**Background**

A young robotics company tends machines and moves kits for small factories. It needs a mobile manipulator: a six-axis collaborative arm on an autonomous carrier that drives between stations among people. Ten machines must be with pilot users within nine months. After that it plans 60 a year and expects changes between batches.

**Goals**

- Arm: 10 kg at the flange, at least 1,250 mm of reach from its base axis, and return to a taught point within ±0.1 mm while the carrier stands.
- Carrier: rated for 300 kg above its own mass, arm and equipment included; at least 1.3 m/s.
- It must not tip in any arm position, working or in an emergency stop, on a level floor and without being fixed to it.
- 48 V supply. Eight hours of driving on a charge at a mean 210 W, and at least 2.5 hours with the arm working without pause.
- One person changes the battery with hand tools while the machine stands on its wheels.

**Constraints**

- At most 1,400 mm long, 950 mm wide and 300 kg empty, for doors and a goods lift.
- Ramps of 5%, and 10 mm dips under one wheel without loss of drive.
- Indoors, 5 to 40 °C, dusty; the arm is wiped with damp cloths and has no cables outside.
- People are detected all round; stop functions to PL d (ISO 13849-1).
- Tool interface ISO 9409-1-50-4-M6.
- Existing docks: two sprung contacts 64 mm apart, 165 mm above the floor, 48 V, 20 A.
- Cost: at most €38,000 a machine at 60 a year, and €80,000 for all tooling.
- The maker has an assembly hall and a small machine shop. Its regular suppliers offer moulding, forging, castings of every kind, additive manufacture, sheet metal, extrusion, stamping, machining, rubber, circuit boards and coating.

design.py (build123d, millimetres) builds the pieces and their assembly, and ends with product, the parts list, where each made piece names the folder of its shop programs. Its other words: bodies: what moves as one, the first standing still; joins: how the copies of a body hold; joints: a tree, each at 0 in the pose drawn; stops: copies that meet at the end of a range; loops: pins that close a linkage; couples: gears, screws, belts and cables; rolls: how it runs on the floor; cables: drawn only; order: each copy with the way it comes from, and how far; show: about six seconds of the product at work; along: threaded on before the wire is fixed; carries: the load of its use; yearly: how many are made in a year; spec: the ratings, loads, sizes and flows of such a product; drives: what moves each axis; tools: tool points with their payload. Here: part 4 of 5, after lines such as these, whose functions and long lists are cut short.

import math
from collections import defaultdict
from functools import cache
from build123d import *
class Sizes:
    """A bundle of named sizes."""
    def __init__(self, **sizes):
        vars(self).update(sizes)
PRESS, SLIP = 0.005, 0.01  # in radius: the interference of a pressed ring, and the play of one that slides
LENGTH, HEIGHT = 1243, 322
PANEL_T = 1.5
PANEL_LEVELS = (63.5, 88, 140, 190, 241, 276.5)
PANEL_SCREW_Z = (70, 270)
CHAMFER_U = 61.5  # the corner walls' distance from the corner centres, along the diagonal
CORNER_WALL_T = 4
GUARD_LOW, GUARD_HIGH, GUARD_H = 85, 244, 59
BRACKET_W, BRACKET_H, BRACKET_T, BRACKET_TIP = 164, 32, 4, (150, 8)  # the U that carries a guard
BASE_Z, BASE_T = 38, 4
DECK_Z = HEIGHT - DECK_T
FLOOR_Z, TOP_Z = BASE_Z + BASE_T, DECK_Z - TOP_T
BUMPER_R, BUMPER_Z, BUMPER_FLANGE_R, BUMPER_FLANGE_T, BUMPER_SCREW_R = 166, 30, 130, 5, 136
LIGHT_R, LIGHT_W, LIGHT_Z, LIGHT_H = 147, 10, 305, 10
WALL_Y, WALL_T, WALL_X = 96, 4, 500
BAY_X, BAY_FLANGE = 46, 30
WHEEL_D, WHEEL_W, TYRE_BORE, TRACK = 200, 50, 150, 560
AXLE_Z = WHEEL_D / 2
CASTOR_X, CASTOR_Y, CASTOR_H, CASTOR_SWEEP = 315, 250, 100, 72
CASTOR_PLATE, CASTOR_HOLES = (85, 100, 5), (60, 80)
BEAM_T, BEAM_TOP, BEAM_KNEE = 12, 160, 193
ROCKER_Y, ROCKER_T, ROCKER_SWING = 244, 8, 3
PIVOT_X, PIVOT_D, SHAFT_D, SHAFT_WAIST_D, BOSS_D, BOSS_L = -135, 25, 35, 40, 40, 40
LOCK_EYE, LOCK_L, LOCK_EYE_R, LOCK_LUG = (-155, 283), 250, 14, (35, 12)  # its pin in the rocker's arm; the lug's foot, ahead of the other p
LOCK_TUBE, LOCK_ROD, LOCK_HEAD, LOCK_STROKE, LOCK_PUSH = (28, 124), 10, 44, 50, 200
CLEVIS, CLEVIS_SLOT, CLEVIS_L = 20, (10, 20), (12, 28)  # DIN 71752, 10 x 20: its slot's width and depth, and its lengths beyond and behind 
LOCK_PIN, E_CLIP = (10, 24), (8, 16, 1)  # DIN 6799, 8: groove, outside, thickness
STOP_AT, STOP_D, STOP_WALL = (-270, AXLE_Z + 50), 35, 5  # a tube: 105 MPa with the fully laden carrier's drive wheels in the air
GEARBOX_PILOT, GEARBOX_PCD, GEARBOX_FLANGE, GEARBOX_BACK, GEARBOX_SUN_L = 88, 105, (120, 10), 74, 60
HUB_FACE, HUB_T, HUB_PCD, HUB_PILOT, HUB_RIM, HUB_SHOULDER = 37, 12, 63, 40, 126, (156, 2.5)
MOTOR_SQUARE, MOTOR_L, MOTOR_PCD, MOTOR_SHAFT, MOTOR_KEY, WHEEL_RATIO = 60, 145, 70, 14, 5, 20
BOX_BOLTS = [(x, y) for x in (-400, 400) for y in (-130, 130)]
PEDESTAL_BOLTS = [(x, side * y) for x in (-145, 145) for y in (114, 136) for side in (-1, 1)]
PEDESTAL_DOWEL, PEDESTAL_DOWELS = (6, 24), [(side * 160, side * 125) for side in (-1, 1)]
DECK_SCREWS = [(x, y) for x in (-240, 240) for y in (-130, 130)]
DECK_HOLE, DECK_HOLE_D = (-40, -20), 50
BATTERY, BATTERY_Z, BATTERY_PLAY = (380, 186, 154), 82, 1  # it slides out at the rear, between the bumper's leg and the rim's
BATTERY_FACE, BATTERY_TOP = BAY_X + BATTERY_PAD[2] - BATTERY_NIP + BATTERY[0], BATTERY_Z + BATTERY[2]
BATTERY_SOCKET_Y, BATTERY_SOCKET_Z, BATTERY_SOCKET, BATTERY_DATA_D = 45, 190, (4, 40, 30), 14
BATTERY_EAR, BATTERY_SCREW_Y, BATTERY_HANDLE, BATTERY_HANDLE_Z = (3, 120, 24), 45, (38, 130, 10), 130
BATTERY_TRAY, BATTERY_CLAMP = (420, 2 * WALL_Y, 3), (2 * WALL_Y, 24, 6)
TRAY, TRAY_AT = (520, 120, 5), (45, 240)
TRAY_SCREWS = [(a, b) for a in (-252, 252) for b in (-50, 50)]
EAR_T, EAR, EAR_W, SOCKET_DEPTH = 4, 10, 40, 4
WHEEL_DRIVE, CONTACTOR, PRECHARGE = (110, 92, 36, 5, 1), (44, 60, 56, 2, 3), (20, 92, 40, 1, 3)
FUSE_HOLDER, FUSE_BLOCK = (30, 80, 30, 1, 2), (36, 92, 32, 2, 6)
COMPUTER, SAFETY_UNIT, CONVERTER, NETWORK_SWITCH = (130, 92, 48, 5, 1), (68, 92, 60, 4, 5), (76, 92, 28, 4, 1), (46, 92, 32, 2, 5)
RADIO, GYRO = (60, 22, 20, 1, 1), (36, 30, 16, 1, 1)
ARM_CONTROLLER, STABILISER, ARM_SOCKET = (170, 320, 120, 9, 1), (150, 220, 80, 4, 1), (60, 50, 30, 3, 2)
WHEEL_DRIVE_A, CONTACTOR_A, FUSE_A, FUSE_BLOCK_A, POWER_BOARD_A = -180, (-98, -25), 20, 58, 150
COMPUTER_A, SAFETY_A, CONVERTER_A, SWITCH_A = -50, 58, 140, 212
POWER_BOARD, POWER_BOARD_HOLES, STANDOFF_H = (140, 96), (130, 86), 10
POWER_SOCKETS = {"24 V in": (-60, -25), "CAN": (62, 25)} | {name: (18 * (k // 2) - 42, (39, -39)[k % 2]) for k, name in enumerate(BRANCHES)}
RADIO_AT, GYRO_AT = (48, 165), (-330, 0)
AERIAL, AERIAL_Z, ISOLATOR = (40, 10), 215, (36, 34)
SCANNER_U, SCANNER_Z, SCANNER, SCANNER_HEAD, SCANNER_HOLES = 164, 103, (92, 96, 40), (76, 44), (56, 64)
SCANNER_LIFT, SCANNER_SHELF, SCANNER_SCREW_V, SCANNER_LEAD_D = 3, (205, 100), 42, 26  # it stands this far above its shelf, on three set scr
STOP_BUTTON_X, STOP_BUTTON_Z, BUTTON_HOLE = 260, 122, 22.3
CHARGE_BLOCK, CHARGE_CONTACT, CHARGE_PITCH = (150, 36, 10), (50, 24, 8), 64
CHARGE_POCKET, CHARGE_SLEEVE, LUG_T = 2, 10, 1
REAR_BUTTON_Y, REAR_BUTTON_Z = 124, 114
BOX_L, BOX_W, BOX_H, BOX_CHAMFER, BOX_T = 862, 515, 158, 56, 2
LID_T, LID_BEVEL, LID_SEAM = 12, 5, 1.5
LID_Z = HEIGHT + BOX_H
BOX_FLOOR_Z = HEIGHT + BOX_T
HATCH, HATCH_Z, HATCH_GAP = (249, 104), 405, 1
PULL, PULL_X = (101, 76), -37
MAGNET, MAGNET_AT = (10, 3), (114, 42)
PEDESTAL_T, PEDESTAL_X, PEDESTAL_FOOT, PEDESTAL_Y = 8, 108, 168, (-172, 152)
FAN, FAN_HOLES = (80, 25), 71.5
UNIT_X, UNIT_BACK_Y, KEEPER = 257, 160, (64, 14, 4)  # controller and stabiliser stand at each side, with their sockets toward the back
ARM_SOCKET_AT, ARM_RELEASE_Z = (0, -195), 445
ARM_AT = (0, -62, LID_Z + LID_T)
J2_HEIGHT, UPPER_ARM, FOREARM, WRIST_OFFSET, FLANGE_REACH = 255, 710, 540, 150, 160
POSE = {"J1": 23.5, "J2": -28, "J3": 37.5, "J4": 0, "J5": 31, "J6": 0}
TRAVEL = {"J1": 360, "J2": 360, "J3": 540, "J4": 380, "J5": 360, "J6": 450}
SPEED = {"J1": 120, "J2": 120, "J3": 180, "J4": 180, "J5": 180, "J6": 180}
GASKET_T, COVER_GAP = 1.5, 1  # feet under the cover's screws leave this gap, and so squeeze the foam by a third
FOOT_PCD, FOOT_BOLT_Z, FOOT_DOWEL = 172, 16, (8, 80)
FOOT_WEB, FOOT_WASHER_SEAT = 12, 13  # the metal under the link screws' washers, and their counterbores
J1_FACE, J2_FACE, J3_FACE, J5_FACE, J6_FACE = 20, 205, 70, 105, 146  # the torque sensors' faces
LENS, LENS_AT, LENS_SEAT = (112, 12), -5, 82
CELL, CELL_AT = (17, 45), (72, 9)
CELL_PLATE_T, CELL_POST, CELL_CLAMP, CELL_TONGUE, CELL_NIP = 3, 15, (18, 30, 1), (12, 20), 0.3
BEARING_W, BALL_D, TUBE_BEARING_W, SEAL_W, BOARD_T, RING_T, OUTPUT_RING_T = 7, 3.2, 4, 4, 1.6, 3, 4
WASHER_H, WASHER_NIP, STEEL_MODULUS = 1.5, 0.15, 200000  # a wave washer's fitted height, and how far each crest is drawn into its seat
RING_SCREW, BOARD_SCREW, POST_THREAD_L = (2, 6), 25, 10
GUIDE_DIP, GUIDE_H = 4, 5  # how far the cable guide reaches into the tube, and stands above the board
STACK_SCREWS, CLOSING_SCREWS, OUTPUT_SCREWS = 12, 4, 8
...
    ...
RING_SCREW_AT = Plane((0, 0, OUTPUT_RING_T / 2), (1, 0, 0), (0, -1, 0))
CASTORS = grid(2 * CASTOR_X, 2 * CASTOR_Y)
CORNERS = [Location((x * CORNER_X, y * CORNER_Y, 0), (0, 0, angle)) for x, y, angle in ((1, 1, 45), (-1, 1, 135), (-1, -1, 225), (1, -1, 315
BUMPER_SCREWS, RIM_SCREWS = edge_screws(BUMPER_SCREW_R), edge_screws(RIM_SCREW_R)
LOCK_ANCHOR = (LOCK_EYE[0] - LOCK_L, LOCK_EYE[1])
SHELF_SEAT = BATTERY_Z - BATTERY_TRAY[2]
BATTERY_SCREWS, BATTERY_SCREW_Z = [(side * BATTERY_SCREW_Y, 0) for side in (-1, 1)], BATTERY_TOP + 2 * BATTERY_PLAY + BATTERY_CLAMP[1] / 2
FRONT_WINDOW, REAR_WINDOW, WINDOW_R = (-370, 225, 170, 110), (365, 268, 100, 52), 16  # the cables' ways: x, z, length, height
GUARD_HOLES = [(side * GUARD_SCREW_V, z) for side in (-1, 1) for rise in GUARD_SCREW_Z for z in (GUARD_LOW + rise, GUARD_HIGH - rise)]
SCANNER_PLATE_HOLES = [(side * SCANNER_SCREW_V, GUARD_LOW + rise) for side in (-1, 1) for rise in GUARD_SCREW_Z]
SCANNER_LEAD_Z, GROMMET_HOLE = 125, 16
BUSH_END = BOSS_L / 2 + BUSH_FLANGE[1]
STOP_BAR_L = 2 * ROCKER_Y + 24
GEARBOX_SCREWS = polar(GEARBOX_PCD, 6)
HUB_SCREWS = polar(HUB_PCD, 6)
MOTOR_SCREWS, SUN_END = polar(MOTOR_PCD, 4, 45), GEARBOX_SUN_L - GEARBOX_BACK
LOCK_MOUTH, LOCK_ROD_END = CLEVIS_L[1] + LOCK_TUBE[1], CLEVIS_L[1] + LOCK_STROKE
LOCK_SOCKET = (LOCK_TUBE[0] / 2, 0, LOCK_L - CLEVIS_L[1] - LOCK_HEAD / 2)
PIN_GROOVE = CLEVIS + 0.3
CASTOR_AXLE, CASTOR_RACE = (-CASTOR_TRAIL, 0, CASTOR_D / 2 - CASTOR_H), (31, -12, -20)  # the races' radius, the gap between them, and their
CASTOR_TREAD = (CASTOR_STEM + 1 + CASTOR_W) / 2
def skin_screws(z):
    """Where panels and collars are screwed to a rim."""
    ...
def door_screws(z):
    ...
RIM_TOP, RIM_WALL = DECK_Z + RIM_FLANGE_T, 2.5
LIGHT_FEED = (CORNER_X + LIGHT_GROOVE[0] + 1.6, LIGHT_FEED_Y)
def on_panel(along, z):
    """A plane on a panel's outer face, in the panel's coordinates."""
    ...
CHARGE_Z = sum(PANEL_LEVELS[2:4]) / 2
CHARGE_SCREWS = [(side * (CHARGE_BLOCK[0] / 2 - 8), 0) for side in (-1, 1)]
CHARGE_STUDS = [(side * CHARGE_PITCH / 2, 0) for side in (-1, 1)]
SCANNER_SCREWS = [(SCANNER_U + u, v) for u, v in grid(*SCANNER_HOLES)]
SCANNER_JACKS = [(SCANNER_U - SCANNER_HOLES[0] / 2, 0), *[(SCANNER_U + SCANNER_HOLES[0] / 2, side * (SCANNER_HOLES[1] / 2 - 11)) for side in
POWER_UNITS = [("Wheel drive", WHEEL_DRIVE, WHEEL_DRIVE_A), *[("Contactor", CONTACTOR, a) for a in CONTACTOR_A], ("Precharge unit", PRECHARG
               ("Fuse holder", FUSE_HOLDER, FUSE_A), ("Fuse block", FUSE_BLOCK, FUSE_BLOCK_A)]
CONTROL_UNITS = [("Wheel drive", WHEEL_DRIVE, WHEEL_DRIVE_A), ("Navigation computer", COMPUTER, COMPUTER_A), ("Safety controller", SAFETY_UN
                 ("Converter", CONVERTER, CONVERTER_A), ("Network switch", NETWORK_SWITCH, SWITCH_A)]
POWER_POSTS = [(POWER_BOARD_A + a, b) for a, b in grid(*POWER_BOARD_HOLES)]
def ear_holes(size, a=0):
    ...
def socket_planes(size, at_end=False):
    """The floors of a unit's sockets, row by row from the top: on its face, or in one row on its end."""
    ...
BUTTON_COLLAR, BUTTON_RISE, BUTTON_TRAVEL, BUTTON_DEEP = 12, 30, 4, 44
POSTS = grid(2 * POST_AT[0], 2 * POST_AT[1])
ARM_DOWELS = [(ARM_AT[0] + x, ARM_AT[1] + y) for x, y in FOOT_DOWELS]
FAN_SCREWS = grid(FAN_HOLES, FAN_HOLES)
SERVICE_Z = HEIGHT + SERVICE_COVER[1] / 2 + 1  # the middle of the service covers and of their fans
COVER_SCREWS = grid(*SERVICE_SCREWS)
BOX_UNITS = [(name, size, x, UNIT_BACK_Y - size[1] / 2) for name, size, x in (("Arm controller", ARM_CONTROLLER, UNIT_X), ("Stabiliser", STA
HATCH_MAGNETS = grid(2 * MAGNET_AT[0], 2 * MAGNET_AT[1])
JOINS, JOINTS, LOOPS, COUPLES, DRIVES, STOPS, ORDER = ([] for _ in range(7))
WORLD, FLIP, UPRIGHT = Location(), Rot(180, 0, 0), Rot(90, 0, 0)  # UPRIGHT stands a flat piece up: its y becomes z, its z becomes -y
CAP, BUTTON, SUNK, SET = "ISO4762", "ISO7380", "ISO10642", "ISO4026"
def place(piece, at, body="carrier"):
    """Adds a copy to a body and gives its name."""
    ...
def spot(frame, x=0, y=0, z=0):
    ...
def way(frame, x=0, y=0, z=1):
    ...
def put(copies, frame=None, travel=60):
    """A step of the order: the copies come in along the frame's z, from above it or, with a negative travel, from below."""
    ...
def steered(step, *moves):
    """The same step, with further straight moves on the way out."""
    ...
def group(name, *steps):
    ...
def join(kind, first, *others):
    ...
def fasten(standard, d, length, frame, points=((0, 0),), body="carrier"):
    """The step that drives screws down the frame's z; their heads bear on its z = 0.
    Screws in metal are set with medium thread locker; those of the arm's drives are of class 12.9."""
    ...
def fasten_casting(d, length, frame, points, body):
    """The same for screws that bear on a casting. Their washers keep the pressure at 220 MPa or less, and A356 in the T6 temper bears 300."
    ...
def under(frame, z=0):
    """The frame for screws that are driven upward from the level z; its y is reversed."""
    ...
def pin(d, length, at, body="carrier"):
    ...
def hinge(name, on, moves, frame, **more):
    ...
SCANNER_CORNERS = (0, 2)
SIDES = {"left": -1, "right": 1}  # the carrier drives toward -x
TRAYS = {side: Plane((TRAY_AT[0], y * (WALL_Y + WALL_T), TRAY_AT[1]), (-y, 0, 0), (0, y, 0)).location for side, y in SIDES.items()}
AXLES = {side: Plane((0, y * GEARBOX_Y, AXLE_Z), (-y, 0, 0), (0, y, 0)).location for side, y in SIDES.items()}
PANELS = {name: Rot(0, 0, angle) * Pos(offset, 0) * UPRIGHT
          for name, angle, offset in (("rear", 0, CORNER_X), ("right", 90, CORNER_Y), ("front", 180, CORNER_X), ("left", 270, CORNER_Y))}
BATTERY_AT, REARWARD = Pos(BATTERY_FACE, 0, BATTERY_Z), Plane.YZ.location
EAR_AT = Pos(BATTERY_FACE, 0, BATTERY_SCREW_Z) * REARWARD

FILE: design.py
LOCKS = {side: Plane((LOCK_ANCHOR[0], y * ROCKER_Y, LOCK_ANCHOR[1]), (0, 0, -1), (1, 0, 0)).location for side, y in SIDES.items()}
STOP_BUTTONS = [(side, PANELS[side] * on_panel(x, STOP_BUTTON_Z).location) for side in SIDES for x in (-STOP_BUTTON_X, STOP_BUTTON_X)]
MAIN_SWITCH_AT, AERIAL_AT = (PANELS["rear"] * on_panel(REAR_BUTTON_Y, z).location for z in (REAR_BUTTON_Z, AERIAL_Z))
RELEASE_AT, RESET_AT = (PANELS["rear"] * on_panel(-REAR_BUTTON_Y, z).location for z in (REAR_BUTTON_Z, CHARGE_Z))
CHARGER_AT = PANELS["rear"] * on_panel(0, CHARGE_Z).location
RADIO_PLACE = under(PANELS["front"] * on_panel(*RADIO_AT).location, -PANEL_T)
FANS = [Pos(side * UNIT_X, BOX_W / 2, SERVICE_Z) * UPRIGHT for side in (-1, 1)]
ARM_SOCKET_PLACE, ARM_RELEASE_AT = Location((*ARM_SOCKET_AT, BOX_FLOOR_Z), (0, 0, 90)), Pos(0, BOX_W / 2, ARM_RELEASE_Z) * Rot(-90, 0, 0)
ROLLING = []


def outward(corner):
    return corner * Plane.YZ.location


def weld_frame():
    base = place("Base plate", Pos(0, 0, BASE_Z))
    walls = [place("Long wall", Pos(0, y) * UPRIGHT) for y in (-WALL_Y, WALL_Y + WALL_T)]
    bay, shelf = place("Bay wall", Pos(BAY_X, 0) * UPRIGHT), place("Battery tray", Pos(0, 0, SHELF_SEAT))
    corners = [place("Corner wall", outward(corner) * Pos(0, 0, CHAMFER_U - CORNER_WALL_T)) for corner in CORNERS]
    beam = place("Castor beam", Pos(CASTOR_X - BEAM_T / 2, 0) * REARWARD)
    pads = [place("Rocker pad", Pos(CASTOR_X, y * CASTOR_Y, CASTOR_H)) for y in SIDES.values()]
    shaft = place("Cross shaft", Pos(PIVOT_X, 0, AXLE_Z) * UPRIGHT)
    bar = place("Stop bar", Pos(STOP_AT[0], 0, STOP_AT[1]) * UPRIGHT)
    clamp, top = place("Battery clamp", EAR_AT * Pos(0, 0, -BATTERY_EAR[0] - BATTERY_CLAMP[2])), place("Top frame", Pos(0, 0, TOP_Z))
    lugs = [place("Lock lug", Pos(0, y * ROCKER_Y + ROCKER_T / 2) * UPRIGHT) for y in SIDES.values()]
    join("weld", beam, *pads, shelf)
    join("weld", base, *walls, bay, beam, *corners)
    join("weld", top, *walls, *corners, *lugs)
    join("weld", bay, shelf)
    for wall in walls:
        join("weld", wall, bay, beam, shelf, clamp, shaft, bar)
    axle = group("castor beam", put(beam), put(pads, WORLD, -20))
    spine = group("spine", put(shaft), put(walls[0], UPRIGHT, 180), put(walls[1], UPRIGHT, -180))
    roof = group("top frame", put(top), put(lugs, WORLD, -20))
    ORDER.extend([put(base), put(axle, WORLD), put(spine, WORLD, 130), put(shelf, WORLD, 240), put(bay, WORLD, 280), put(clamp, WORLD, 80), put(bar, UPRIGHT, STOP_BAR_L),
                  put(corners, WORLD), put(roof, WORLD)])
    for wall, y in zip(walls, (-WALL_Y, WALL_Y + WALL_T)):
        for name, (x, z, *_) in (("Front liner", FRONT_WINDOW), ("Rear liner", REAR_WINDOW)):
            liner = place(name, Pos(x, y, z) * UPRIGHT)
            join("snap", wall, liner)
            ORDER.append(put(liner, UPRIGHT, 12))


def fit_rocker(side, y):
    rocker, wheel, motor, axle = f"{side} rocker", f"{side} wheel", f"{side} wheel motor", AXLES[side]
    pivot = Plane((PIVOT_X, y * ROCKER_Y, AXLE_Z), (1, 0, 0), (0, y, 0)).location
    plate = place("Rocker plate", Pos(0, y * ROCKER_Y + ROCKER_T / 2) * UPRIGHT, rocker)
    pad = place("Rocker pad", Pos(-CASTOR_X, y * CASTOR_Y, CASTOR_H), rocker)
    boss = place("Rocker boss", pivot, rocker)
    bushes = [place("Rocker bush", at, rocker) for at in (pivot * Pos(0, 0, -BUSH_END), under(pivot, BUSH_END))]
    housing, output, sun = (place(f"Gearbox {part}", axle, body) for part, body in (("housing", rocker), ("output", wheel), ("sun", motor)))
    flange = axle * Pos(0, 0, -GEARBOX_BACK)
    case, shaft = place("Wheel motor", flange, rocker), place("Wheel motor shaft", flange, motor)
    hub, tyre = place("Wheel hub", axle, wheel), place("Tyre", Pos(0, y * TRACK / 2, AXLE_Z) * UPRIGHT, wheel)
    join("weld", plate, pad, boss)
    join("press", boss, *bushes)
    join("glue", hub, tyre)
    join("press", shaft, sun)  # the gearbox's own clamping hub grips the keyed motor shaft
    bushed = group(rocker, put(plate), put(pad, WORLD, -20), put(boss, pivot), put(bushes[0], pivot, -30), put(bushes[1], pivot, 30))
    gearmotor = group(motor, put([housing, output, sun]), put([case, shaft], axle, -60), fasten(CAP, 5, 16, under(flange, -8), MOTOR_SCREWS, rocker))
    ORDER.extend([put(bushed, axle, 160), put(place("Circlip", pivot * Pos(0, 0, BUSH_END + 0.1)), pivot, 150),
                  put(gearmotor, axle, 340), fasten(CAP, 6, 20, axle * Pos(0, 0, GEARBOX_FLANGE[1]), GEARBOX_SCREWS, rocker),
                  put(group(wheel, put(hub), put(tyre, axle)), axle, 120), fasten(CAP, 8, 20, axle * Pos(0, 0, HUB_FACE + HUB_T), HUB_SCREWS, wheel)])
    across = Rot(-90, 0, 0)
    hinge(rocker, "carrier", rocker, Pos(pivot.position) * across, range=[-ROCKER_SWING, ROCKER_SWING], holds_by="load")  # the floor holds it, and only an uneven one tilts it
    STOPS.extend({"joint": rocker, "at": end, "between": [plate, "Stop bar-1"]} for end in (-ROCKER_SWING, ROCKER_SWING))
    hinge(wheel, rocker, wheel, Pos(axle.position) * across)
    hinge(motor, rocker, motor, Pos(axle.position) * across)
    COUPLES.append({"follows": motor, "drive": wheel, "ratio": WHEEL_RATIO, "between": [sun, output], "unit": True})
    DRIVES.append({"joint": wheel, "by": [case, shaft], "rated": 24, "peak": 72, "speed": 860, "brake": True})
    ROLLING.append([wheel, tyre])


def fit_lock(side, y):
    """Its valve opens only while the solenoid is fed, so a parked or dead carrier stands on six rigid points."""
    name, rod_name, at = f"{side} lock", f"{side} lock rod", LOCKS[side]
    parts = [place("Rocker lock", at, name), place("Rocker lock rod", at, rod_name)]
    ORDER.append(steered(put(parts, at, 40), [0, 0, 80]) | {"turn": {"at": spot(at), "axis": way(at, 0, 1, 0), "angle": -8}})
    for z, body in ((0, name), (LOCK_L, rod_name)):
        head = at * Plane((0, y * CLEVIS / 2, z), (-1, 0, 0), (0, y, 0)).location
        ORDER.extend([steered(put(place("Lock pin", head, body), head, LOCK_PIN[1] + 6), [60, 0, 0], [0, y * 100, 0]),
                      put(place("E-clip", head * Pos(0, 0, -PIN_GROOVE - E_CLIP[2]), body), WORLD, -E_CLIP[1])])
    hinge(name, "carrier", name, at * Rot(-90, 0, 0))
    JOINTS.append({"name": rod_name, "type": "slide", "on": name, "moves": rod_name, "at": spot(at, z=LOCK_MOUTH), "axis": way(at),
                   "range": [-LOCK_STROKE / 2, LOCK_STROKE / 2], "holds_by": parts})
    LOOPS.append({"between": [rod_name, f"{side} rocker"], "at": spot(at, z=LOCK_L), "axis": way(at, 0, 1, 0)})


def fit_castor(x, y):
    side = "left" if y < 0 else "right"
    name, body = f"{'front' if x < 0 else 'rear'} {side} castor", f"{side} rocker" if x < 0 else "carrier"
    at = Location((x, y, CASTOR_H), (0, 0, 180))
    parts = [place("Castor plate", at, body), place("Castor fork", at, name)]
    hinge(name, body, name, at)
    for number, turn in enumerate((90, -90), 1):
        wheel, axle = f"{name} wheel {number}", at * Location(CASTOR_AXLE, (turn, 0, 0)) * Pos(0, 0, CASTOR_TREAD)
        parts.append(place("Castor wheel", axle, wheel))
        hinge(wheel, name, wheel, Pos(axle.position) * UPRIGHT)
        ROLLING.append([wheel, parts[-1]])
    ORDER.extend([put(parts, WORLD, -110), fasten(CAP, 8, 16, under(at, -CASTOR_PLATE[2]), grid(*CASTOR_HOLES), body)])


def mount_unit(name, size, at, length=8):
    return [put(place(name, at), at), fasten(CAP, 4, length, at * Pos(0, 0, EAR_T), ear_holes(size))]


def fit_electrics():
    for side, name, units in (("left", "Power tray", POWER_UNITS), ("right", "Control tray", CONTROL_UNITS)):
        face = TRAYS[side] * Pos(0, 0, TRAY[2])
        steps = [put(place(name, TRAYS[side]))] + [step for unit_name, size, a in units for step in mount_unit(unit_name, size, face * Pos(a, 0))]
        if units is POWER_UNITS:
            board = face * Pos(POWER_BOARD_A, 0, STANDOFF_H)
            steps += [put([place("Board standoff", face * Pos(*p)) for p in POWER_POSTS], face, 10), put(place("Power board", board), face),
                      fasten(CAP, 3, 6, board * Pos(0, 0, BOARD_T), grid(*POWER_BOARD_HOLES))]
        ORDER.extend([put(group(name.lower(), *steps), face, 260), fasten(CAP, 4, 10, face, TRAY_SCREWS)])
    ORDER.extend(mount_unit("Inertial sensor", GYRO, Pos(*GYRO_AT, FLOOR_Z)))


def mount_button(parts, at, wall=PANEL_T):
    return [put(parts, at), put(place("Panel nut", at * Pos(0, 0, -wall)), at, -50)]


def fit_battery():
    """It comes last, with the carrier on its wheels: it slides in over its tray, is screwed fast and plugged in, and the rear panel closes the bay."""
    pad = place("Battery pad", Pos(BAY_X, 0, BATTERY_Z + BATTERY[2] / 2) * REARWARD)
    join("glue", "Bay wall-1", pad)
    door = group("rear panel", put(place("Rear panel", PANELS["rear"])),
                 put(place("Charging block", CHARGER_AT), CHARGER_AT), fasten(CAP, 4, 10, under(CHARGER_AT, -PANEL_T), CHARGE_SCREWS),
                 put([place("Contact sleeve", CHARGER_AT * Pos(*p)) for p in CHARGE_STUDS], CHARGER_AT, 20),
                 put([place("Charging contact", CHARGER_AT * Pos(*p, CHARGE_BLOCK[2] - CHARGE_POCKET)) for p in CHARGE_STUDS], CHARGER_AT),
                 put([place("Cable lug", under(CHARGER_AT * Pos(*p))) for p in CHARGE_STUDS], CHARGER_AT, -20),
                 fasten(CAP, 6, 16, under(CHARGER_AT, -LUG_T), CHARGE_STUDS))
    ORDER.extend([put(pad, REARWARD, LENGTH / 2), put(place("Battery", BATTERY_AT), REARWARD, LENGTH / 2), fasten(CAP, 6, 10, EAR_AT, BATTERY_SCREWS),
                  put(door, REARWARD, 120), *[fasten(BUTTON, 4, 8, plane.location) for z in PANEL_SCREW_Z for plane in door_screws(z)]])


def fit_panels():
    steps = {side: [put(place(f"{'Side' if side in SIDES else side.capitalize()} panel", PANELS[side]))] for side in ("right", "front", "left")}
    for number, (side, at) in enumerate(STOP_BUTTONS, 1):
        name = f"stop button {number}"
        parts = [place("Stop button", at), place("Stop button head", at, name)]
        steps[side] += mount_button(parts, at)
        JOINTS.append({"name": name, "type": "slide", "on": "carrier", "moves": name, "at": spot(at), "axis": way(at, z=-1), "range": [0, BUTTON_TRAVEL], "holds_by": parts})
    steps["front"] += [put(place("Radio", RADIO_PLACE), RADIO_PLACE), fasten(BUTTON, 3, 6, under(RADIO_PLACE, -PANEL_T), ear_holes(RADIO))]
    for side in steps:
        ORDER.append(put(group(f"{side} panel", *steps[side]), PANELS[side] * Plane.YZ.location, 120))
    left = group("left cheek", put(place("Left cheek", PANELS["rear"])), put(place("Main switch", MAIN_SWITCH_AT), MAIN_SWITCH_AT, -30),
                 put(place("Panel nut", under(MAIN_SWITCH_AT)), MAIN_SWITCH_AT, 30), *mount_button(place("Aerial", AERIAL_AT), AERIAL_AT))
    right = group("right cheek", put(place("Right cheek", PANELS["rear"])), *mount_button(place("Brake release", RELEASE_AT), RELEASE_AT),
                  *mount_button(place("Reset button", RESET_AT), RESET_AT))
    ORDER.extend(put(cheek, REARWARD, 120) for cheek in (left, right))


def fit_scanner(number, corner, face):
    """It has a shelf of its own on the frame, so that a knock on the guard leaves it level."""
    wall_at, seat = outward(corner) * Pos(0, SCANNER_LEAD_Z, CHAMFER_U - CORNER_WALL_T), corner * Pos(0, 0, SCANNER_Z)
    grommet = place("Grommet", wall_at)
    join("snap", f"Corner wall-{number + 1}", grommet)
    scanner = group(f"scanner {number + 1}", put(place("Scanner plate", corner * UPRIGHT)), fasten(SET, 5, 8, under(seat, -8), SCANNER_JACKS),
                    put(place("Scanner", seat * Pos(SCANNER_U, 0)), seat, 70), fasten(BUTTON, 5, 16, under(seat, -SCANNER_LIFT - BRACKET_T), SCANNER_SCREWS))
    ORDER.extend([put(grommet, wall_at, 10), put(scanner, face, 200), fasten(CAP, 5, 10, face, SCANNER_PLATE_HOLES)])

def fit_corner(number, corner):
    collar_at, face = corner * Rot(0, 0, -45), outward(corner) * Pos(0, 0, CHAMFER_U + BRACKET_T)
    ORDER.append(put(place("Lower collar", collar_at), outward(corner), 120))
    if number in SCANNER_CORNERS:
        fit_scanner(number, corner, face)
    for level, at in (("lower", corner * Pos(0, 0, GUARD_LOW)), ("upper", under(corner, GUARD_HIGH))):
        plate, wall, bracket = (place(name, at) for name in ("Guard plate", "Guard wall", "Guard bracket"))
        join("weld", plate, wall, bracket)
        guard = group(f"{level} guard {number + 1}", put(plate), put(bracket, at, 90), put(wall, at))
        ORDER.append(put(guard, face, 200))
    ORDER.append(fasten(CAP, 5, 10, face, GUARD_HOLES))
    ORDER.append(put(place("Upper collar", collar_at), outward(corner), 120))


def close_carrier():
    bumper, rim, strip, trim = (place(name, WORLD) for name in ("Bumper", "Rim", "Light strip", "Trim"))
    join("glue", rim, strip, trim)
    ORDER.extend([put(bumper, WORLD, -90), fasten(BUTTON, 4, 10, under(WORLD, BASE_Z - BUMPER_FLANGE_T), BUMPER_SCREWS),
                  put(rim, WORLD, 70), fasten(SUNK, 4, 10, Pos(0, 0, RIM_TOP), RIM_SCREWS), put(strip, WORLD, 20), put(trim, WORLD, 20)])
    fit_panels()
    for number, corner in enumerate(CORNERS):
        fit_corner(number, corner)
    ORDER.extend(fasten(BUTTON, 4, 8, plane.location) for z in PANEL_SCREW_Z for plane in skin_screws(z))
    for x, y in CASTORS:
        fit_castor(x, y)
    dowels = [pin(*PEDESTAL_DOWEL, Pos(*p, TOP_Z)) for p in PEDESTAL_DOWELS]  # they pass the deck freely and locate the pedestal, and so tie the arm to the wheels and scanners
    join("press", "Top frame-1", *dowels)
    ORDER.extend([put(dowels, WORLD, 20), put(place("Deck", Pos(0, 0, DECK_Z)), WORLD), fasten(SUNK, 6, 16, Pos(0, 0, HEIGHT), DECK_SCREWS)])


def fit_box():
    deck, floor_top = Pos(0, 0, HEIGHT), Pos(0, 0, BOX_FLOOR_Z)
    door = Pos(0, BOX_T - BOX_W / 2, HATCH_Z) * UPRIGHT
    behind = door * Pos(0, 0, -MAGNET[1])
    floor, front, back = (place(name, deck) for name in ("Box floor", "Box front", "Box back"))
    posts = [place("Box post", floor_top * Pos(*p)) for p in POSTS]
    frame, magnets = place("Hatch frame", behind), [place("Magnet", behind * Pos(*p)) for p in HATCH_MAGNETS]
    hatch, pull = place("Hatch", door), place("Hatch pull", door * Pos(PULL_X, 0))
    join("weld", floor, front, back, *posts)
    join("weld", front, back, frame)
    join("glue", frame, *magnets)
    join("glue", hatch, pull)
    join("magnet", hatch, *magnets)
    keepers = [place("Unit keeper", floor_top * Pos(x, y - size[1] / 2 - 1) * UPRIGHT) for _, size, x, y in BOX_UNITS]
    nuts = [place("Clinch nut", at * Pos(*p, BOX_T)) for at in FANS for p in COVER_SCREWS]
    join("weld", floor, *keepers)
    join("press", back, *nuts)
    box = group("box", put(floor), put(front, WORLD), put(back, UPRIGHT, -60), put(posts + keepers, WORLD), put(frame, door, -20), put(magnets, door, -10), put(nuts, UPRIGHT, 10),
                *mount_button(place("Brake release", ARM_RELEASE_AT), ARM_RELEASE_AT, BOX_T))
    lower, upper = place("Deck grommet", Pos(*DECK_HOLE, DECK_Z)), place("Lid grommet", Pos(*ARM_AT[:2], LID_Z - PEDESTAL_T))
    join("snap", "Deck-1", lower)
    join("snap", "Pedestal-1", upper)
    ORDER.extend([put(box, WORLD), fasten(CAP, 6, 20, floor_top, BOX_BOLTS), put(lower, WORLD, 20), *mount_unit("Arm socket", ARM_SOCKET, ARM_SOCKET_PLACE, 12),
                  put(place("Pedestal", floor_top * UPRIGHT), WORLD, 170), fasten(CAP, 6, 30, floor_top * Pos(0, 0, PEDESTAL_T), PEDESTAL_BOLTS)])
    for name, size, x, y in BOX_UNITS:
        at = floor_top * Pos(x, y)
        ORDER.extend([put(place(name, at), UPRIGHT, -BOX_W), fasten(CAP, 4, 12, at * Pos(0, 0, EAR_T), ear_holes(size)[1:])])
    for number, at in enumerate(FANS, 1):
        name, frame_at = f"fan {number}", at if number == 1 else under(at, FAN[1])  # the second draws air in at the controller, the first blows it out
        parts, outside = [place("Fan", frame_at), place("Fan rotor", frame_at, name)], under(at, -BOX_T)
        cover = group(f"service cover {number}", put(place("Service cover", at * Pos(0, 0, -BOX_T))), put(parts, at, 40), fasten(BUTTON, 4, 12, outside, FAN_SCREWS))
        ORDER.extend([put(cover, outside, 40), fasten(BUTTON, 4, 8, outside, COVER_SCREWS)])
        hinge(name, "carrier", name, at)
        DRIVES.append({"joint": name, "by": parts, "rated": 0.004, "peak": 0.008, "speed": 18000, "brake": False})
    lid, dowels = place("Lid", Pos(0, 0, LID_Z)), [pin(FOOT_DOWEL[0], 30, Pos(*p, LID_Z - PEDESTAL_T)) for p in ARM_DOWELS]
    join("press", "Pedestal-1", *dowels)
    ORDER.extend([put(dowels, WORLD, 20), put(lid, WORLD), fasten(SUNK, 10, 30, Pos(0, 0, LID_Z + LID_T), POSTS), put(upper, WORLD, 30)])
    return put(group("hatch", put(hatch), put(pull, door, -20)), door, 30)


weld_frame()
fit_electrics()
for side, y in SIDES.items():
    fit_rocker(side, y)
    fit_lock(side, y)
close_carrier()
CLOSE_HATCH = fit_box()

# ---------------------------------------------------------------- arm
AXIS_1 = Pos(*ARM_AT) * Location((0, 0, J2_HEIGHT), (0, 0, 180 + POSE["J1"]))
AXIS_2 = AXIS_1 * Rot(0, POSE["J2"], 0)
AXIS_3 = AXIS_2 * Location((0, 0, UPPER_ARM), (0, POSE["J3"], 0))
AXIS_4 = AXIS_3 * Location((FOREARM, 0, 0), (POSE["J4"], 0, 0))
AXIS_5 = AXIS_4 * Location((0, -WRIST_OFFSET, 0), (0, POSE["J5"], 0))
AXIS_6 = AXIS_5 * Rot(POSE["J6"], 0, 0)


def laid(frame, x, y):
    return frame * Plane((0, 0, 0), x, Vector(x).cross(Vector(y))).location


LINKS = {"shoulder": (SHOULDER, laid(AXIS_1, (0, 0, -1), (0, -1, 0))), "upper arm": (UPPER, laid(AXIS_2, (0, 1, 0), (0, 0, 1))),
         "elbow": (ELBOW, laid(AXIS_3, (0, -1, 0), (1, 0, 0))), "forearm": (FORE, laid(AXIS_4, (-1, 0, 0), (0, -1, 0))),
         "wrist": (WRIST, laid(AXIS_5, (0, 1, 0), (1, 0, 0)))}
FLANGE_AT = AXIS_6 * Plane((J6_FACE, 0, 0), (0, 0, 1), (1, 0, 0)).location * Rot(0, 0, -TOOL_CLOCK)


def end_of(link, number):
    return LINKS[link][1] * LINKS[link][0].ends[number].plane.location


def drive(name, size, housed, end, output, out_at, axis, sensor=None):
    """A cartridge between two bodies. at: the frame of its housing; out_at: that of its output; sign: -1 where the housing is what turns."""
    return Sizes(name=name, size=size, sensor=sensor or size, housed=housed, output=output, rotor=f"{name} rotor", axis=axis, out_at=out_at,
                 at=under(end_of(housed, end), size.z_seat), sign=-1 if output == "carrier" else 1)


ALONG_X, ALONG_Y = Rot(0, 90, 0), Rot(-90, 0, 0)
J1, J2, J3, J4, J5, J6 = ARM = [
    drive("J1", LARGE, "shoulder", 0, "carrier", Pos(*ARM_AT) * Pos(0, 0, J1_FACE), AXIS_1),
    drive("J2", LARGE, "shoulder", 1, "upper arm", end_of("upper arm", 0), AXIS_2 * ALONG_Y),
    drive("J3", MEDIUM, "upper arm", 1, "elbow", end_of("elbow", 0), AXIS_3 * ALONG_Y),
    drive("J4", SMALL, "elbow", 1, "forearm", end_of("forearm", 0), AXIS_4 * ALONG_X, WIDE),
    drive("J5", SMALL, "forearm", 1, "wrist", end_of("wrist", 0), AXIS_5 * ALONG_Y),
    drive("J6", SMALL, "wrist", 1, "flange", FLANGE_AT * FLIP, AXIS_6 * ALONG_X)]


def build_output(j):
    """The steps that join output bearing, torque sensor, cable tube and flexspline; and the flexspline.
    The faces between them and the threads of their screws are shut against the grease with anaerobic sealant."""
    s, at, out = j.sensor, j.at, j.out_at
    sensor, bridge = (place(f"{s.name} {part}", out, j.output) for part in ("torque sensor", "gauge bridge"))
    cup, tube = (place(f"{j.size.name} {part}", out, j.output) for part in ("flexspline", "cable tube"))
    clock = pin(s.dowel, s.dowel_l, out * Pos(*dowel_hole(s)[0], -s.dowel_l / 2), j.output)
    seal = place(f"{s.name} output seal", at * Pos(0, 0, s.sensor_t), j.housed)
    gauging = [put(sensor), put(tube, at, -s.z_end), put(bridge, at, -10), put(clock, at, -20)]
    if s is WIDE:
        rings = [place("Wide bearing inner", at, j.housed), place("Wide bearing outer", out, j.output)]
        rim_screws = [fasten(CAP, *WIDE_RIM_SCREW, out * Pos(0, 0, WIDE_BACK), WIDE_RIM_SCREWS, j.output)]
    else:
        rings, rim_screws = [place(f"{s.name} output bearing outer", at, j.housed), place(f"{s.name} output bearing inner", out, j.output)], []
        v_ring = place(f"{s.name} face seal", under(out, s.sensor_t), j.output)
        join("press", sensor, v_ring)  # stretched on
        gauging.append(put(v_ring, at, 20))
    join("glue", sensor, bridge)
    join("press", sensor, tube, clock)
    join("press", rings[0], seal)
    return [put(rings), put(seal, at, -10), put(group(f"{j.name} sensor", *gauging), at, -s.z_end), *rim_screws, put(cup, at, s.z_end),
            fasten(CAP, s.boss_screw, s.cup_screw, out * Pos(0, 0, boss_top(s)), polar(s.boss_pcd, OUTPUT_SCREWS), j.output)], cup


def build_cartridge(j):
    """Builds a drive on the bench and gives the name of its group. With board, output ring and reader off, four screws free the motor from the gear."""
    s, e, at = j.size, j.size.end, j.at
    output_steps, cup = build_output(j)
    gear_housing, spline, flange, housing, stator = (
        place(f"{s.name} {part}", at, j.housed) for part in ("gear housing", "circular spline", "front flange", "motor housing", "stator"))
    shaft, rotor, wave = (place(f"{s.name} {part}", at, j.rotor) for part in ("rotor shaft", "rotor", "wave generator"))

    def fitted(part, z, body=j.housed):
        return place(f"{e.name} {part}", at * Pos(0, 0, z), body)

    front, rear = ([fitted("rotor bearing inner", z, j.rotor), fitted("rotor bearing outer", z)] for z in (s.z_front_bearing, s.z_rear_bearing))
    rotor_seal, washer = place(f"{e.name} rotor seal", under(at, s.z_seal), j.housed), fitted("wave washer", s.z_brake - WASHER_H)
    sunk = groove_sizes(s)[2] / 2
    o_rings = [place(f"{s.name} O-ring", at * Pos(0, 0, z), j.housed) for z in (s.z_cup + sunk, s.z_spline - sunk, s.z_flange + sunk)]  # a dab of grease keeps each in its groove
    kind = "J1" if j is J1 else e.name  # J1's brake slips before it can slew the carrier
    brake, disc = (place(f"{kind} {part}", at * Pos(0, 0, s.z_brake), body) for part, body in (("brake", j.housed), ("brake disc", j.rotor)))
    hub, motor_ring = fitted("ring hub", s.z_tail, j.rotor), fitted("motor encoder ring", s.z_motor_ring, j.rotor)
    steady = [fitted("tube bearing outer", s.z_tube_bearing, j.rotor), fitted("tube bearing inner", s.z_tube_bearing, j.output)]  # it also shuts the grease in
    reader, output_ring = fitted("encoder reader", s.z_brake + e.brake_l), fitted("output encoder ring", s.z_output_ring, j.output)
    board, guide = fitted("driver board", s.z_board), fitted("cable guide", s.z_end)
    join("glue", shaft, rotor, wave)
    join("glue", housing, stator)
    join("glue", hub, motor_ring)
    join("glue", board, guide)
    join("press", shaft, front[0], rear[0], hub)
    join("press", hub, steady[0])
    join("press", flange, rotor_seal)
    spindle = group(f"{j.name} spindle", put(shaft), put(rotor, at, -60), put(front, at, -40), put(rear, at, 40))
    shield = group(f"{j.name} shield", put(flange), put(rotor_seal, at, -20), put(o_rings[2], at, -10))
    sleeve = group(f"{j.name} gear housing", put(gear_housing), put(o_rings[0], at, -10), put(o_rings[1], at, 30))
    tail = group(f"{j.name} ring hub", put(hub), put(steady, at, 10), put(motor_ring, at, 10))
    motor = group(f"{j.name} motor", put(housing), put(stator, at, -60), put(spindle, at, -90), put(shield, at, -40), put(wave, at, -25), put(washer, at, 30),
                  put([brake, disc], at, 30), fasten(CAP, e.screw, e.brake_screw, at * Pos(0, 0, s.z_brake + brake_seat(e)), brake_screws(e), j.housed), put(tail, at, 15))
    ring_screw = at * Pos(0, 0, s.z_output_ring) * RING_SCREW_AT.offset(e.ring_seat / 2 - SLIP + RING_SCREW[1]).location
    built = group(f"{j.name} cartridge", *output_steps, put(sleeve, at, s.z_end), put(spline, at, s.z_end), put(motor, at, s.z_end),
                  fasten(CAP, s.screw, s.closing_screw, at * Pos(0, 0, closing_seat(s)), polar(s.pcd, CLOSING_SCREWS), j.housed),
                  put(reader, at, 20), put(output_ring, at, 20), fasten(SET, *RING_SCREW, ring_screw, body=j.output) | {"travel": 12},
                  put(group(f"{j.name} board", put(board), put(guide, at, 10)), at, 20), fasten(CAP, e.screw, BOARD_SCREW, at * Pos(0, 0, s.z_end), board_posts(e), j.housed))
    on, moves = (j.housed, j.output)[::j.sign]
    # The joint's whole travel; the controller keeps the links off each other and off the carrier.
    hinge(j.name, on, moves, j.axis, range=[end * TRAVEL[j.name] / 2 - POSE[j.name] for end in (-1, 1)])
    hinge(j.rotor, j.housed, j.rotor, j.axis)
    COUPLES.append({"follows": j.rotor, "drive": j.name, "ratio": -j.sign * s.ratio, "between": [wave, cup if j.sign > 0 else spline], "unit": True})
    DRIVES.append({"joint": j.name, "by": [stator, rotor], "rated": s.rated, "peak": s.peak, "speed": SPEED[j.name], "brake": True})
    return built


def mount_screws(j):
    s = j.sensor
    return fasten_casting(s.screw, s.mount_screw, j.at * Pos(0, 0, s.z_seat + s.seat_t), mount_holes(s), j.housed)


def mount_cartridge(j):
    return [put(build_cartridge(j), j.at, -j.size.z_end), mount_screws(j)]


def link_screws(j):
    """At 14 kN each and a friction of 0.15, those of J1 and J2 hold 800 N m."""
    s = j.size
    return fasten_casting(s.screw, s.link_screw, under(j.out_at, -(FOOT_WEB if j is J1 else s.web_t)), link_holes(s), j.output)


def casting(link):
    return place(link.capitalize(), LINKS[link][1], link)


def fit_ring(j, end):
    band = place(f"{j.name} ring", end_of(j.housed, end) * Pos(0, 0, LINKS[j.housed][0].ends[end].seam), j.housed)
    join("glue", f"{j.housed.capitalize()}-1", band)
    return put(band, j.at, -50)


def build_arm():
    foot_at = Pos(*ARM_AT)
    stand = group("shoulder", put(casting("shoulder")), fit_ring(J1, 0), *mount_cartridge(J1), put(place("Foot", foot_at), WORLD, -100), link_screws(J1))
    ORDER.append(put(stand, WORLD))
    ORDER.extend(steered(fasten(CAP, 8, 40, foot_at * Pos(0, 0, FOOT_BOLT_Z), [(x, y)]) | {"travel": 60}, [4 * x, 4 * y, 0]) for x, y in FOOT_BOLTS)
    for j in (J2, J3):
        ORDER.extend([*mount_cartridge(j), put(casting(j.output), j.at, -120), link_screws(j)])
    forearm = group("forearm", put(casting("forearm")), put(build_cartridge(J4), J4.at, 30),
                    fasten(CAP, WIDE_SCREW, WIDE.link_screw, J4.out_at * Pos(0, 0, WIDE_BACK), link_holes(WIDE), "forearm"))
    ORDER.extend([fit_ring(J4, 1), put(forearm, J4.at, -140), mount_screws(J4), *mount_cartridge(J5), put(casting("wrist"), J5.at, -70), link_screws(J5),
                  fit_ring(J6, 1), *mount_cartridge(J6)])
    flange = group("flange", put(place("Tool flange", FLANGE_AT, "flange")), put(place("Tool socket", FLANGE_AT * TOOL_SOCKET.location, "flange"), FLANGE_AT * TOOL_SOCKET.location, 15))
    ORDER.extend([put(flange, FLANGE_AT), fasten(CAP, 3, 10, FLANGE_AT * Pos(0, 0, 4), FLANGE_SCREWS, "flange")])


WEB_BACK = under(J2.out_at, -LARGE.web_t)
CELL_PLATE_AT = WEB_BACK * Pos(0, 0, CELL_POST)
LAMP_AT = LINKS["shoulder"][1] * SHOULDER.covers[0].plane.location * Pos(LENS_AT, 0, LENS_SEAT)


def fit_cells():
    body, top = "upper arm", CELL_PLATE_AT * Pos(0, 0, CELL_PLATE_T)
    plate, plug = place("Cell plate", CELL_PLATE_AT, body), place("Cell plug", top * Pos(*CELL_PLUG_AT), body)
    cells = [place("Backup cell", top * Pos(side * CELL_AT[1], CELL_AT[0], CELL[0] / 2) * UPRIGHT, body) for side in (-1, 1)]
    clamp = place("Cell clamp", top * Pos(0, CELL_AT[0]) * UPRIGHT, body)
    join("glue", plate, plug)
    join("clamp", clamp, *cells)
    ORDER.extend([put([place("Cell standoff", WEB_BACK * Pos(*p), body) for p in CELL_PLATE_POSTS], top, 10), put(plate, top), put(plug, top),
                  fasten(BUTTON, 3, 8, top, CELL_PLATE_POSTS, body),
                  put(cells, top), put(clamp, top), fasten(BUTTON, 3, 6, top * Pos(0, 0, CELL_NIP + CELL_CLAMP[2]), CELL_SCREWS, body),
                  put(place("Inner cap", top, body), top), fasten(BUTTON, 3, 6, top * Pos(0, 0, 3), CAP_SCREWS, body)])


def fit_cover(name, link, number):
    shape, at = LINKS[link]
    lid = shape.covers[number]
    face = at * lid.plane.location
    shell = place(f"{name} cover", face, link)
    if link == "shoulder":
        lens, lamp = place("Status lens", face, link), place("Status lamp", LAMP_AT, link)
        join("glue", lens, shell, lamp)
        shell = group("lit cover", put(shell), put(lens, face), put(lamp, face, -20))
    ORDER.extend([put(place(f"{name} gasket", face, link), face), put(shell, face, 90),
                  fasten(BUTTON, lid.screw, 2 * lid.screw + 4, face * Pos(0, 0, COVER_GAP + COVER_SEAT), lid.holes, link)])


build_arm()
fit_cells()
for cover_of in (("Shoulder", "shoulder", 0), ("Root", "upper arm", 0), ("Top", "upper arm", 1), ("Elbow", "elbow", 0), ("Forearm", "forearm", 0), ("Wrist", "wrist", 0)):
    fit_cover(*cover_of)
ORDER.append(CLOSE_HATCH)  # once the arm's plugs, which hang down through the lid, are in their socket behind it
fit_battery()


# ================================================================ cables
CABLES = []
RED, DARK, DATA, SAFE, SIGNAL = "red rubber", "black rubber", "blue rubber", "yellow rubber", "grey rubber"
BEND = 4  # a bend's radius, in diameters, where there is room
CORE = {16: 8.5, 6: 5, 2.5: 3.6, 1.5: 3}  # the carrier's single cores: mm2, and the diameter
ARM_CORE, WRIST_CORE = 2.7, 1.3  # 2.5 and 0.5 mm2, finely stranded, in FEP


def cable(d, finish, *legs):
    """A cable with rounded corners. Each leg is a body's name followed by the corners that this body holds.
    Each core of the 48 V rails, of the converter's 24 V output and of the arm's motors is drawn; any other cable holds all cores of its circuit. The ties are left out."""
    bodies, points = zip(*[(body, Vector(p)) for body, *corners in legs for p in corners])
    ways = [(b - a).normalized() for a, b in zip(points, points[1:])]
    turns = [0, *(math.radians(a.get_angle(b)) for a, b in zip(ways, ways[1:])), 0]
    backs = [BEND * d * math.tan(turn / 2) for turn in turns]
    shares = [min(1, 0.98 * (b - a).length / (p + q + 1e-9)) for a, b, p, q in zip(points, points[1:], backs, backs[1:])]
    stations = [(bodies[0], points[0], ways[0])]
    for k in range(1, len(ways)):
        back, before, after = backs[k] * min(shares[k - 1:k + 1]), ways[k - 1], ways[k]
        crown = points[k] + (after - before).normalized() * (back * math.tan(turns[k] / 4)) if turns[k] > 1 else None
        bend = [(points[k] - before * back, before), (crown, (before + after).normalized()), (points[k] + after * back, after)]
        stations += [(bodies[k], p, w) for p, w in bend if p is not None and (p - stations[-1][1]).length > 1]
    stations = [s for s in stations if (s[1] - points[-1]).length > 1] + [(bodies[-1], points[-1], ways[-1])]
    CABLES.append({"d": d, "finish": finish, "through": [[body, [round(c, 2) for c in p], [round(c, 4) for c in w]] for body, p, w in stations]})


# ---------------------------------------------------------------- in the carrier
def sockets(at, size, at_end=False):
    return [at * plane.location for plane in socket_planes(size, at_end)]


def on_tray(side, size, a):
    return sockets(TRAYS[side] * Pos(a, 0, TRAY[2]), size)


def pairs(ports):
    return list(zip(ports[::2], ports[1::2]))


LEFT_DRIVE, RIGHT_DRIVE = (on_tray(side, WHEEL_DRIVE, WHEEL_DRIVE_A) for side in SIDES)  # motor, encoder, signals, plus, minus
SECOND, FIRST = (on_tray("left", CONTACTOR, a) for a in CONTACTOR_A)  # the two contactors: plus out and in, coil and mirror contact, minus out and in
PRECHARGE_PORTS = on_tray("left", PRECHARGE, sum(CONTACTOR_A) / 2)  # plus, coil, minus
FUSE_IN, FUSE_OUT = on_tray("left", FUSE_HOLDER, FUSE_A)
MOTOR_FEED, CONVERTER_FEED, TO_STABILISER, TO_LEFT, TO_RIGHT, TO_CONVERTER = pairs(on_tray("left", FUSE_BLOCK, FUSE_BLOCK_A))  # each a plus and a minus
COMPUTER_PORTS, CONVERTER_PORTS = on_tray("right", COMPUTER, COMPUTER_A), on_tray("right", CONVERTER, CONVERTER_A)
SAFETY_PORTS, SWITCH_PORTS = iter(on_tray("right", SAFETY_UNIT, SAFETY_A)), iter(on_tray("right", NETWORK_SWITCH, SWITCH_A))  # each cable takes the next
POWER_BOARD_AT = TRAYS["left"] * Pos(POWER_BOARD_A, 0, TRAY[2] + STANDOFF_H + BOARD_T)
FEEDS = {name: POWER_BOARD_AT * Pos(*p) for name, p in POWER_SOCKETS.items()}
# The controller's sockets: plus and minus in; plus, minus and bus to the arm; logic supply, safety, Ethernet, brake release.
CONTROLLER_PORTS, STABILISER_PORTS = (sockets(Pos(x, y, BOX_FLOOR_Z), size, at_end=True) for _, size, x, y in BOX_UNITS)
ARM_PORTS = sockets(ARM_SOCKET_PLACE, ARM_SOCKET)  # plus, minus and bus: a row for the arm's plugs, and one for the controller's leads
FRONT_WAY, REAR_WAY = FRONT_WINDOW[:2], REAR_WINDOW[:2]
LANE_Y, LANE_PITCH, LANES = 194, 7, 5
BOX_LANE_Y, DECK_PLACES = UNIT_BACK_Y + 25, 7
POLES = (RED, DARK)


def lane():
    """The next cable's place in the looms: its distance from the middle, and its shift in a wall's window."""
    k = len(CABLES)
    return LANE_Y + LANE_PITCH * (k % LANES), LANE_PITCH * (k % 7 - 3), LANE_PITCH * (k % 4 - 1.5)


def to_lane(socket):
    x, y, z = spot(socket)
    return [(x, y, z), (x, math.copysign(lane()[0], y), z)]


def inward(socket, window):
    """From a socket on a tray, along its loom to the corner in front of a window in the long wall."""
    y, dx, dz = lane()
    return [*to_lane(socket), (window[0] + dx, math.copysign(y, spot(socket)[1]), window[1] + dz)]


def through(socket, window, y):
    """On through that window, as far as y."""
    corners = inward(socket, window)
    return [*corners, (corners[-1][0], y, corners[-1][2])]


def link(d, finish, a, b):
    """A cable between two sockets on the trays."""
    (xa, ya, _), (xb, yb, _) = spot(a), spot(b)
    window = FRONT_WAY if xa + xb < FRONT_WAY[0] + REAR_WAY[0] else REAR_WAY
    cable(d, finish, ("carrier", *(to_lane(a) + to_lane(b)[::-1] if ya * yb > 0 else inward(a, window) + inward(b, window)[::-1])))


def feed(d, finish, socket, window, *corners, onward=()):
    """A cable from a socket on a tray to something on the carrier's other side, or at its end; onward: its legs on other bodies."""
    across = spot(socket)[1] * corners[0][1] < 0
    start = through(socket, window, math.copysign(WALL_Y + 60, corners[0][1])) if across else to_lane(socket)
    cable(d, finish, ("carrier", *start, *corners), *onward)


def beside(x, y, z):
    """The corner where a cable leaves its loom for a point further out or further in."""
    return x, math.copysign(lane()[0], y), z


def to_unit(socket):
    """Along the back of the box into a socket of controller or stabiliser."""
    x, _, z = spot(socket)
    return [(x, BOX_LANE_Y + lane()[0] - LANE_Y, z), spot(socket)]


def to_box(socket, place):
    """From a tray through the front window, up through the deck and along the pedestal to the box's back; place: its number in the deck's hole."""
    x, y = (a + b for a, b in zip(DECK_HOLE, polar(DECK_HOLE_D - 18, DECK_PLACES)[place]))
    corners, z = through(socket, FRONT_WAY, y), BOX_FLOOR_Z + 40 + LANE_PITCH * place
    return [*corners, (x, y, corners[-1][2]), (x, y, z), (x, BOX_LANE_Y + lane()[0] - LANE_Y, z)]


def to_battery(y):
    """Over the clamp bar, and down to the battery's sockets; unplugged, the leads are laid back on the bar's far side."""
    x = BATTERY_FACE + 48
    return [(x, y, REAR_WAY[1] + 15), (x, y, BATTERY_SOCKET_Z), (BATTERY_FACE - BATTERY_SOCKET[0], y, BATTERY_SOCKET_Z)]

def rear_of(button, turn=0, block=(15, BUTTON_DEEP)):
    """The terminals on top of a panel unit's contact block, and the way up from them."""
    at = button * Location((0, 0, 11 - block[1]), (0, 0, turn))
    x, y, _ = spot(at, 0, -50)
    return [(x, y, PANEL_LEVELS[4]), spot(at, 0, -50), spot(at, 0, -block[0] / 2)]


def wire_power():
    for finish, dy, socket in ((RED, -8, FUSE_IN), (DARK, 8, FIRST[5])):
        y = dy - BATTERY_SOCKET_Y
        cable(CORE[16], finish, ("carrier", *through(socket, REAR_WAY, y), *to_battery(y)))
    for socket, turn in ((FUSE_OUT, -16), (FIRST[1], 16)):
        terminal = rear_of(MAIN_SWITCH_AT, turn, ISOLATOR)[1:]
        feed(CORE[16], RED, socket, REAR_WAY, beside(REAR_WAY[0], terminal[0][1], TRAY_AT[1] + turn), *terminal)
    for (y, _), finish, dy in zip(CHARGE_STUDS, POLES, (6, -6)):
        lug = under(CHARGER_AT * Pos(y, 0)) * Pos(0, 7, 14)
        x, y, z = spot(lug, z=20)
        cable(CORE[6], finish, ("carrier", spot(lug), (x, y, z), (x + 15, y / 3 - 5, REAR_WAY[1] + 15), *to_battery(BATTERY_SOCKET_Y + dy)))  # a loop lets the panel be laid down
    for pole, finish in enumerate(POLES):
        (first_out, first_in), (second_out, second_in) = (pairs(contactor)[2 * pole] for contactor in (FIRST, SECOND))
        for a, b in ((first_out, second_in), (second_out, MOTOR_FEED[pole]), (first_in, CONVERTER_FEED[pole])):
            link(CORE[16], finish, a, b)
        for a, dx in ((first_out, 2.5), (second_out, -2.5)):
            link(CORE[1.5], finish, a, PRECHARGE_PORTS[2 * pole] * Pos(dx, 0))
        for a, ports in ((TO_LEFT, LEFT_DRIVE), (TO_RIGHT, RIGHT_DRIVE)):
            link(CORE[2.5], finish, a[pole], ports[3 + pole])
        link(CORE[1.5], finish, TO_CONVERTER[pole], CONVERTER_PORTS[pole])
        link(CORE[1.5], finish, CONVERTER_PORTS[2 + pole], FEEDS["24 V in"] * Pos(0, 2.5 - 5 * pole))
        cable(CORE[6], finish, ("carrier", *to_box(TO_STABILISER[pole], 3 + pole), *to_unit(STABILISER_PORTS[pole])))
        cable(CORE[6], finish, ("carrier", *to_unit(STABILISER_PORTS[2 + pole])[::-1], *to_unit(CONTROLLER_PORTS[pole])))
    for name, socket in (("Computer", COMPUTER_PORTS[0]), ("Safety", next(SAFETY_PORTS)), ("Network", next(SWITCH_PORTS)), ("Left drive", LEFT_DRIVE[2]), ("Right drive", RIGHT_DRIVE[2])):
        link(4.5, DARK, FEEDS[name], socket)
    cable(5, DARK, ("carrier", *to_box(FEEDS["Arm controller"], 0), *to_unit(CONTROLLER_PORTS[5])))


def wire_wheels():
    for (side, y), ports in zip(SIDES.items(), (LEFT_DRIVE, RIGHT_DRIVE)):
        for d, finish, socket, x in ((7, "orange rubber", ports[0], -7), (4, SAFE, next(SAFETY_PORTS), 0), (5, "green rubber", ports[1], 7)):
            end = spot(AXLES[side], x, MOTOR_SQUARE / 2 + 8, 25 - MOTOR_L - GEARBOX_BACK)
            corners = through(socket, FRONT_WAY, end[1])
            cable(d, finish, ("carrier", *corners, (end[0] - 90, end[1], corners[-1][2] + 15)), (f"{side} rocker", (end[0], end[1], corners[-1][2] - 5), end))
        below, end = spot(LOCKS[side] * Pos(30, 0) * Pos(*LOCK_SOCKET)), spot(LOCKS[side] * Pos(*LOCK_SOCKET))
        feed(4, SAFE, next(SAFETY_PORTS), FRONT_WAY, beside(*below), onward=[(f"{side} lock rod", below, end)])


def wire_safety():
    for _, at in STOP_BUTTONS:
        feed(4, SAFE, next(SAFETY_PORTS), FRONT_WAY if spot(at)[0] < 0 else REAR_WAY, beside(*rear_of(at)[0]), *rear_of(at))
    for at in (RESET_AT, RELEASE_AT):
        corner, terminal = rear_of(at)[1:]
        feed(4, SAFE, next(SAFETY_PORTS), REAR_WAY, beside(REAR_WAY[0], corner[1], TRAY_AT[1]), corner, terminal)
    for number, name, window in zip(SCANNER_CORNERS, ("Rear scanner", "Front scanner"), (REAR_WAY, FRONT_WAY)):
        for (v, z), finish, socket in zip(polar(5, 3, 90), (SAFE, DARK, DATA), (next(SAFETY_PORTS), FEEDS[name], next(SWITCH_PORTS))):
            at = CORNERS[number] * Pos(0, v, SCANNER_LEAD_Z + z)
            feed(4, finish, socket, window, spot(at, CHAMFER_U - 22, 0, 120), spot(at, CHAMFER_U - 22), spot(at, SCANNER_U - SCANNER[0] / 2))
    for d, socket in ((4, FIRST[2]), (4, SECOND[2]), (3, PRECHARGE_PORTS[1]), (5, LEFT_DRIVE[2]), (5, RIGHT_DRIVE[2])):
        link(d, SAFE, next(SAFETY_PORTS), socket)
    cable(4, SAFE, ("carrier", *to_box(next(SAFETY_PORTS), 1), *to_unit(CONTROLLER_PORTS[6])))
    cable(4, SAFE, ("carrier", spot(ARM_RELEASE_AT, z=-BUTTON_DEEP), (0, BOX_LANE_Y, ARM_RELEASE_Z), *to_unit(CONTROLLER_PORTS[8])))


def wire_signals():
    for a, b in ((COMPUTER_PORTS[1], next(SWITCH_PORTS)), (next(SAFETY_PORTS), next(SWITCH_PORTS)),
                 (COMPUTER_PORTS[2], RIGHT_DRIVE[2]), (RIGHT_DRIVE[2], LEFT_DRIVE[2]), (LEFT_DRIVE[2], FEEDS["CAN"])):
        link(4.5, DATA, a, b)
    cable(4.5, DATA, ("carrier", *through(COMPUTER_PORTS[3], REAR_WAY, 0), *to_battery(0)))
    cable(5, DATA, ("carrier", *to_box(next(SWITCH_PORTS), 2), *to_unit(CONTROLLER_PORTS[7])))
    for at, size, name, socket in ((RADIO_PLACE, RADIO, "Radio", next(SWITCH_PORTS)), (Pos(*GYRO_AT, FLOOR_Z), GYRO, "Inertial sensor", COMPUTER_PORTS[4])):
        for dx, finish, source in ((-5, DARK, FEEDS[name]), (5, DATA, socket)):
            end = sockets(at, size)[0] * Pos(dx, 0)
            cable(3.5, finish, ("carrier", *through(source, FRONT_WAY, spot(end)[1]), spot(end, z=35 if at is RADIO_PLACE else 140), spot(end)))
    start, (front, low), (rear, high) = sockets(RADIO_PLACE, RADIO)[0], FRONT_WAY, REAR_WAY
    y = spot(start)[1]
    cable(3, SIGNAL, ("carrier", spot(start), spot(start, z=35), (front - 40, y, low), (front - 40, -LANE_Y, low), (rear, -LANE_Y, high),
                      spot(AERIAL_AT, z=-45), spot(AERIAL_AT, z=-14)))
    corners = through(FEEDS["Light strip"], REAR_WAY, LIGHT_FEED[1])
    cable(2.5, DARK, ("carrier", *corners, (*LIGHT_FEED, LIGHT_Z - 20), (*LIGHT_FEED, LIGHT_Z)))
    for at, place in zip(FANS, (5, 6)):
        inner = math.copysign(FAN[0] / 2, -spot(at)[0])
        cable(2.5, DARK, ("carrier", *to_box(FEEDS["Fans"], place), spot(at, 1.6 * inner, 0, FAN[1] / 2), spot(at, inner, 0, FAN[1] / 2)))


# ---------------------------------------------------------------- in the arm
def over(j, name, height, pin=(0, 0)):
    """A point above a pin of a socket on a driver board."""
    return spot(j.at * Pos(*SOCKETS[j.size.end.name][name], j.size.z_end) * Rot(0, 0, SOCKET_TURNS.get(name, 0)), *pin, height)


def loop_height(j, name, d):
    """A lead leaves its plug straight, and only then bends."""
    return PLUG_H[j.size.end.name].get(name, SIGNAL_PLUG_H) + BEND * d


def into(j, name, d, pin=(0, 0), more=0):
    """The last corner of a cable, and its end in the socket."""
    return [over(j, name, loop_height(j, name, d) + more, pin), over(j, name, 3, pin)]


def in_tube(j, name, pin=(0, 0)):
    """A cable lies in the tube on the far side from the socket that it loops over to."""
    return Vector(SOCKETS[j.size.end.name][name]).normalized() * (-guide_bore(j.size.end) / 4) + Vector(pin) * 0.55


def down_tube(j, name, d, pin=(0, 0)):
    """From a socket through the guide, where it is tied, and down the tube: the leg on the housing, and a function of z for points at the output.
    The cores lie loose from the tie to the next board. A joint's whole travel draws 3 mm of them into the tube, which the bow in the next link gives."""
    x, y, _ = in_tube(j, name, pin)
    housing = (j.housed, *into(j, name, d, pin)[::-1], spot(j.at, x, y, j.size.z_end + loop_height(j, name, d)), spot(j.at, x, y, j.size.z_tube_end - GUIDE_DIP))
    return housing, lambda z: spot(j.out_at, x, y, z)


def in_link(name, *points):
    return [spot(LINKS[name][1], *p) for p in points]
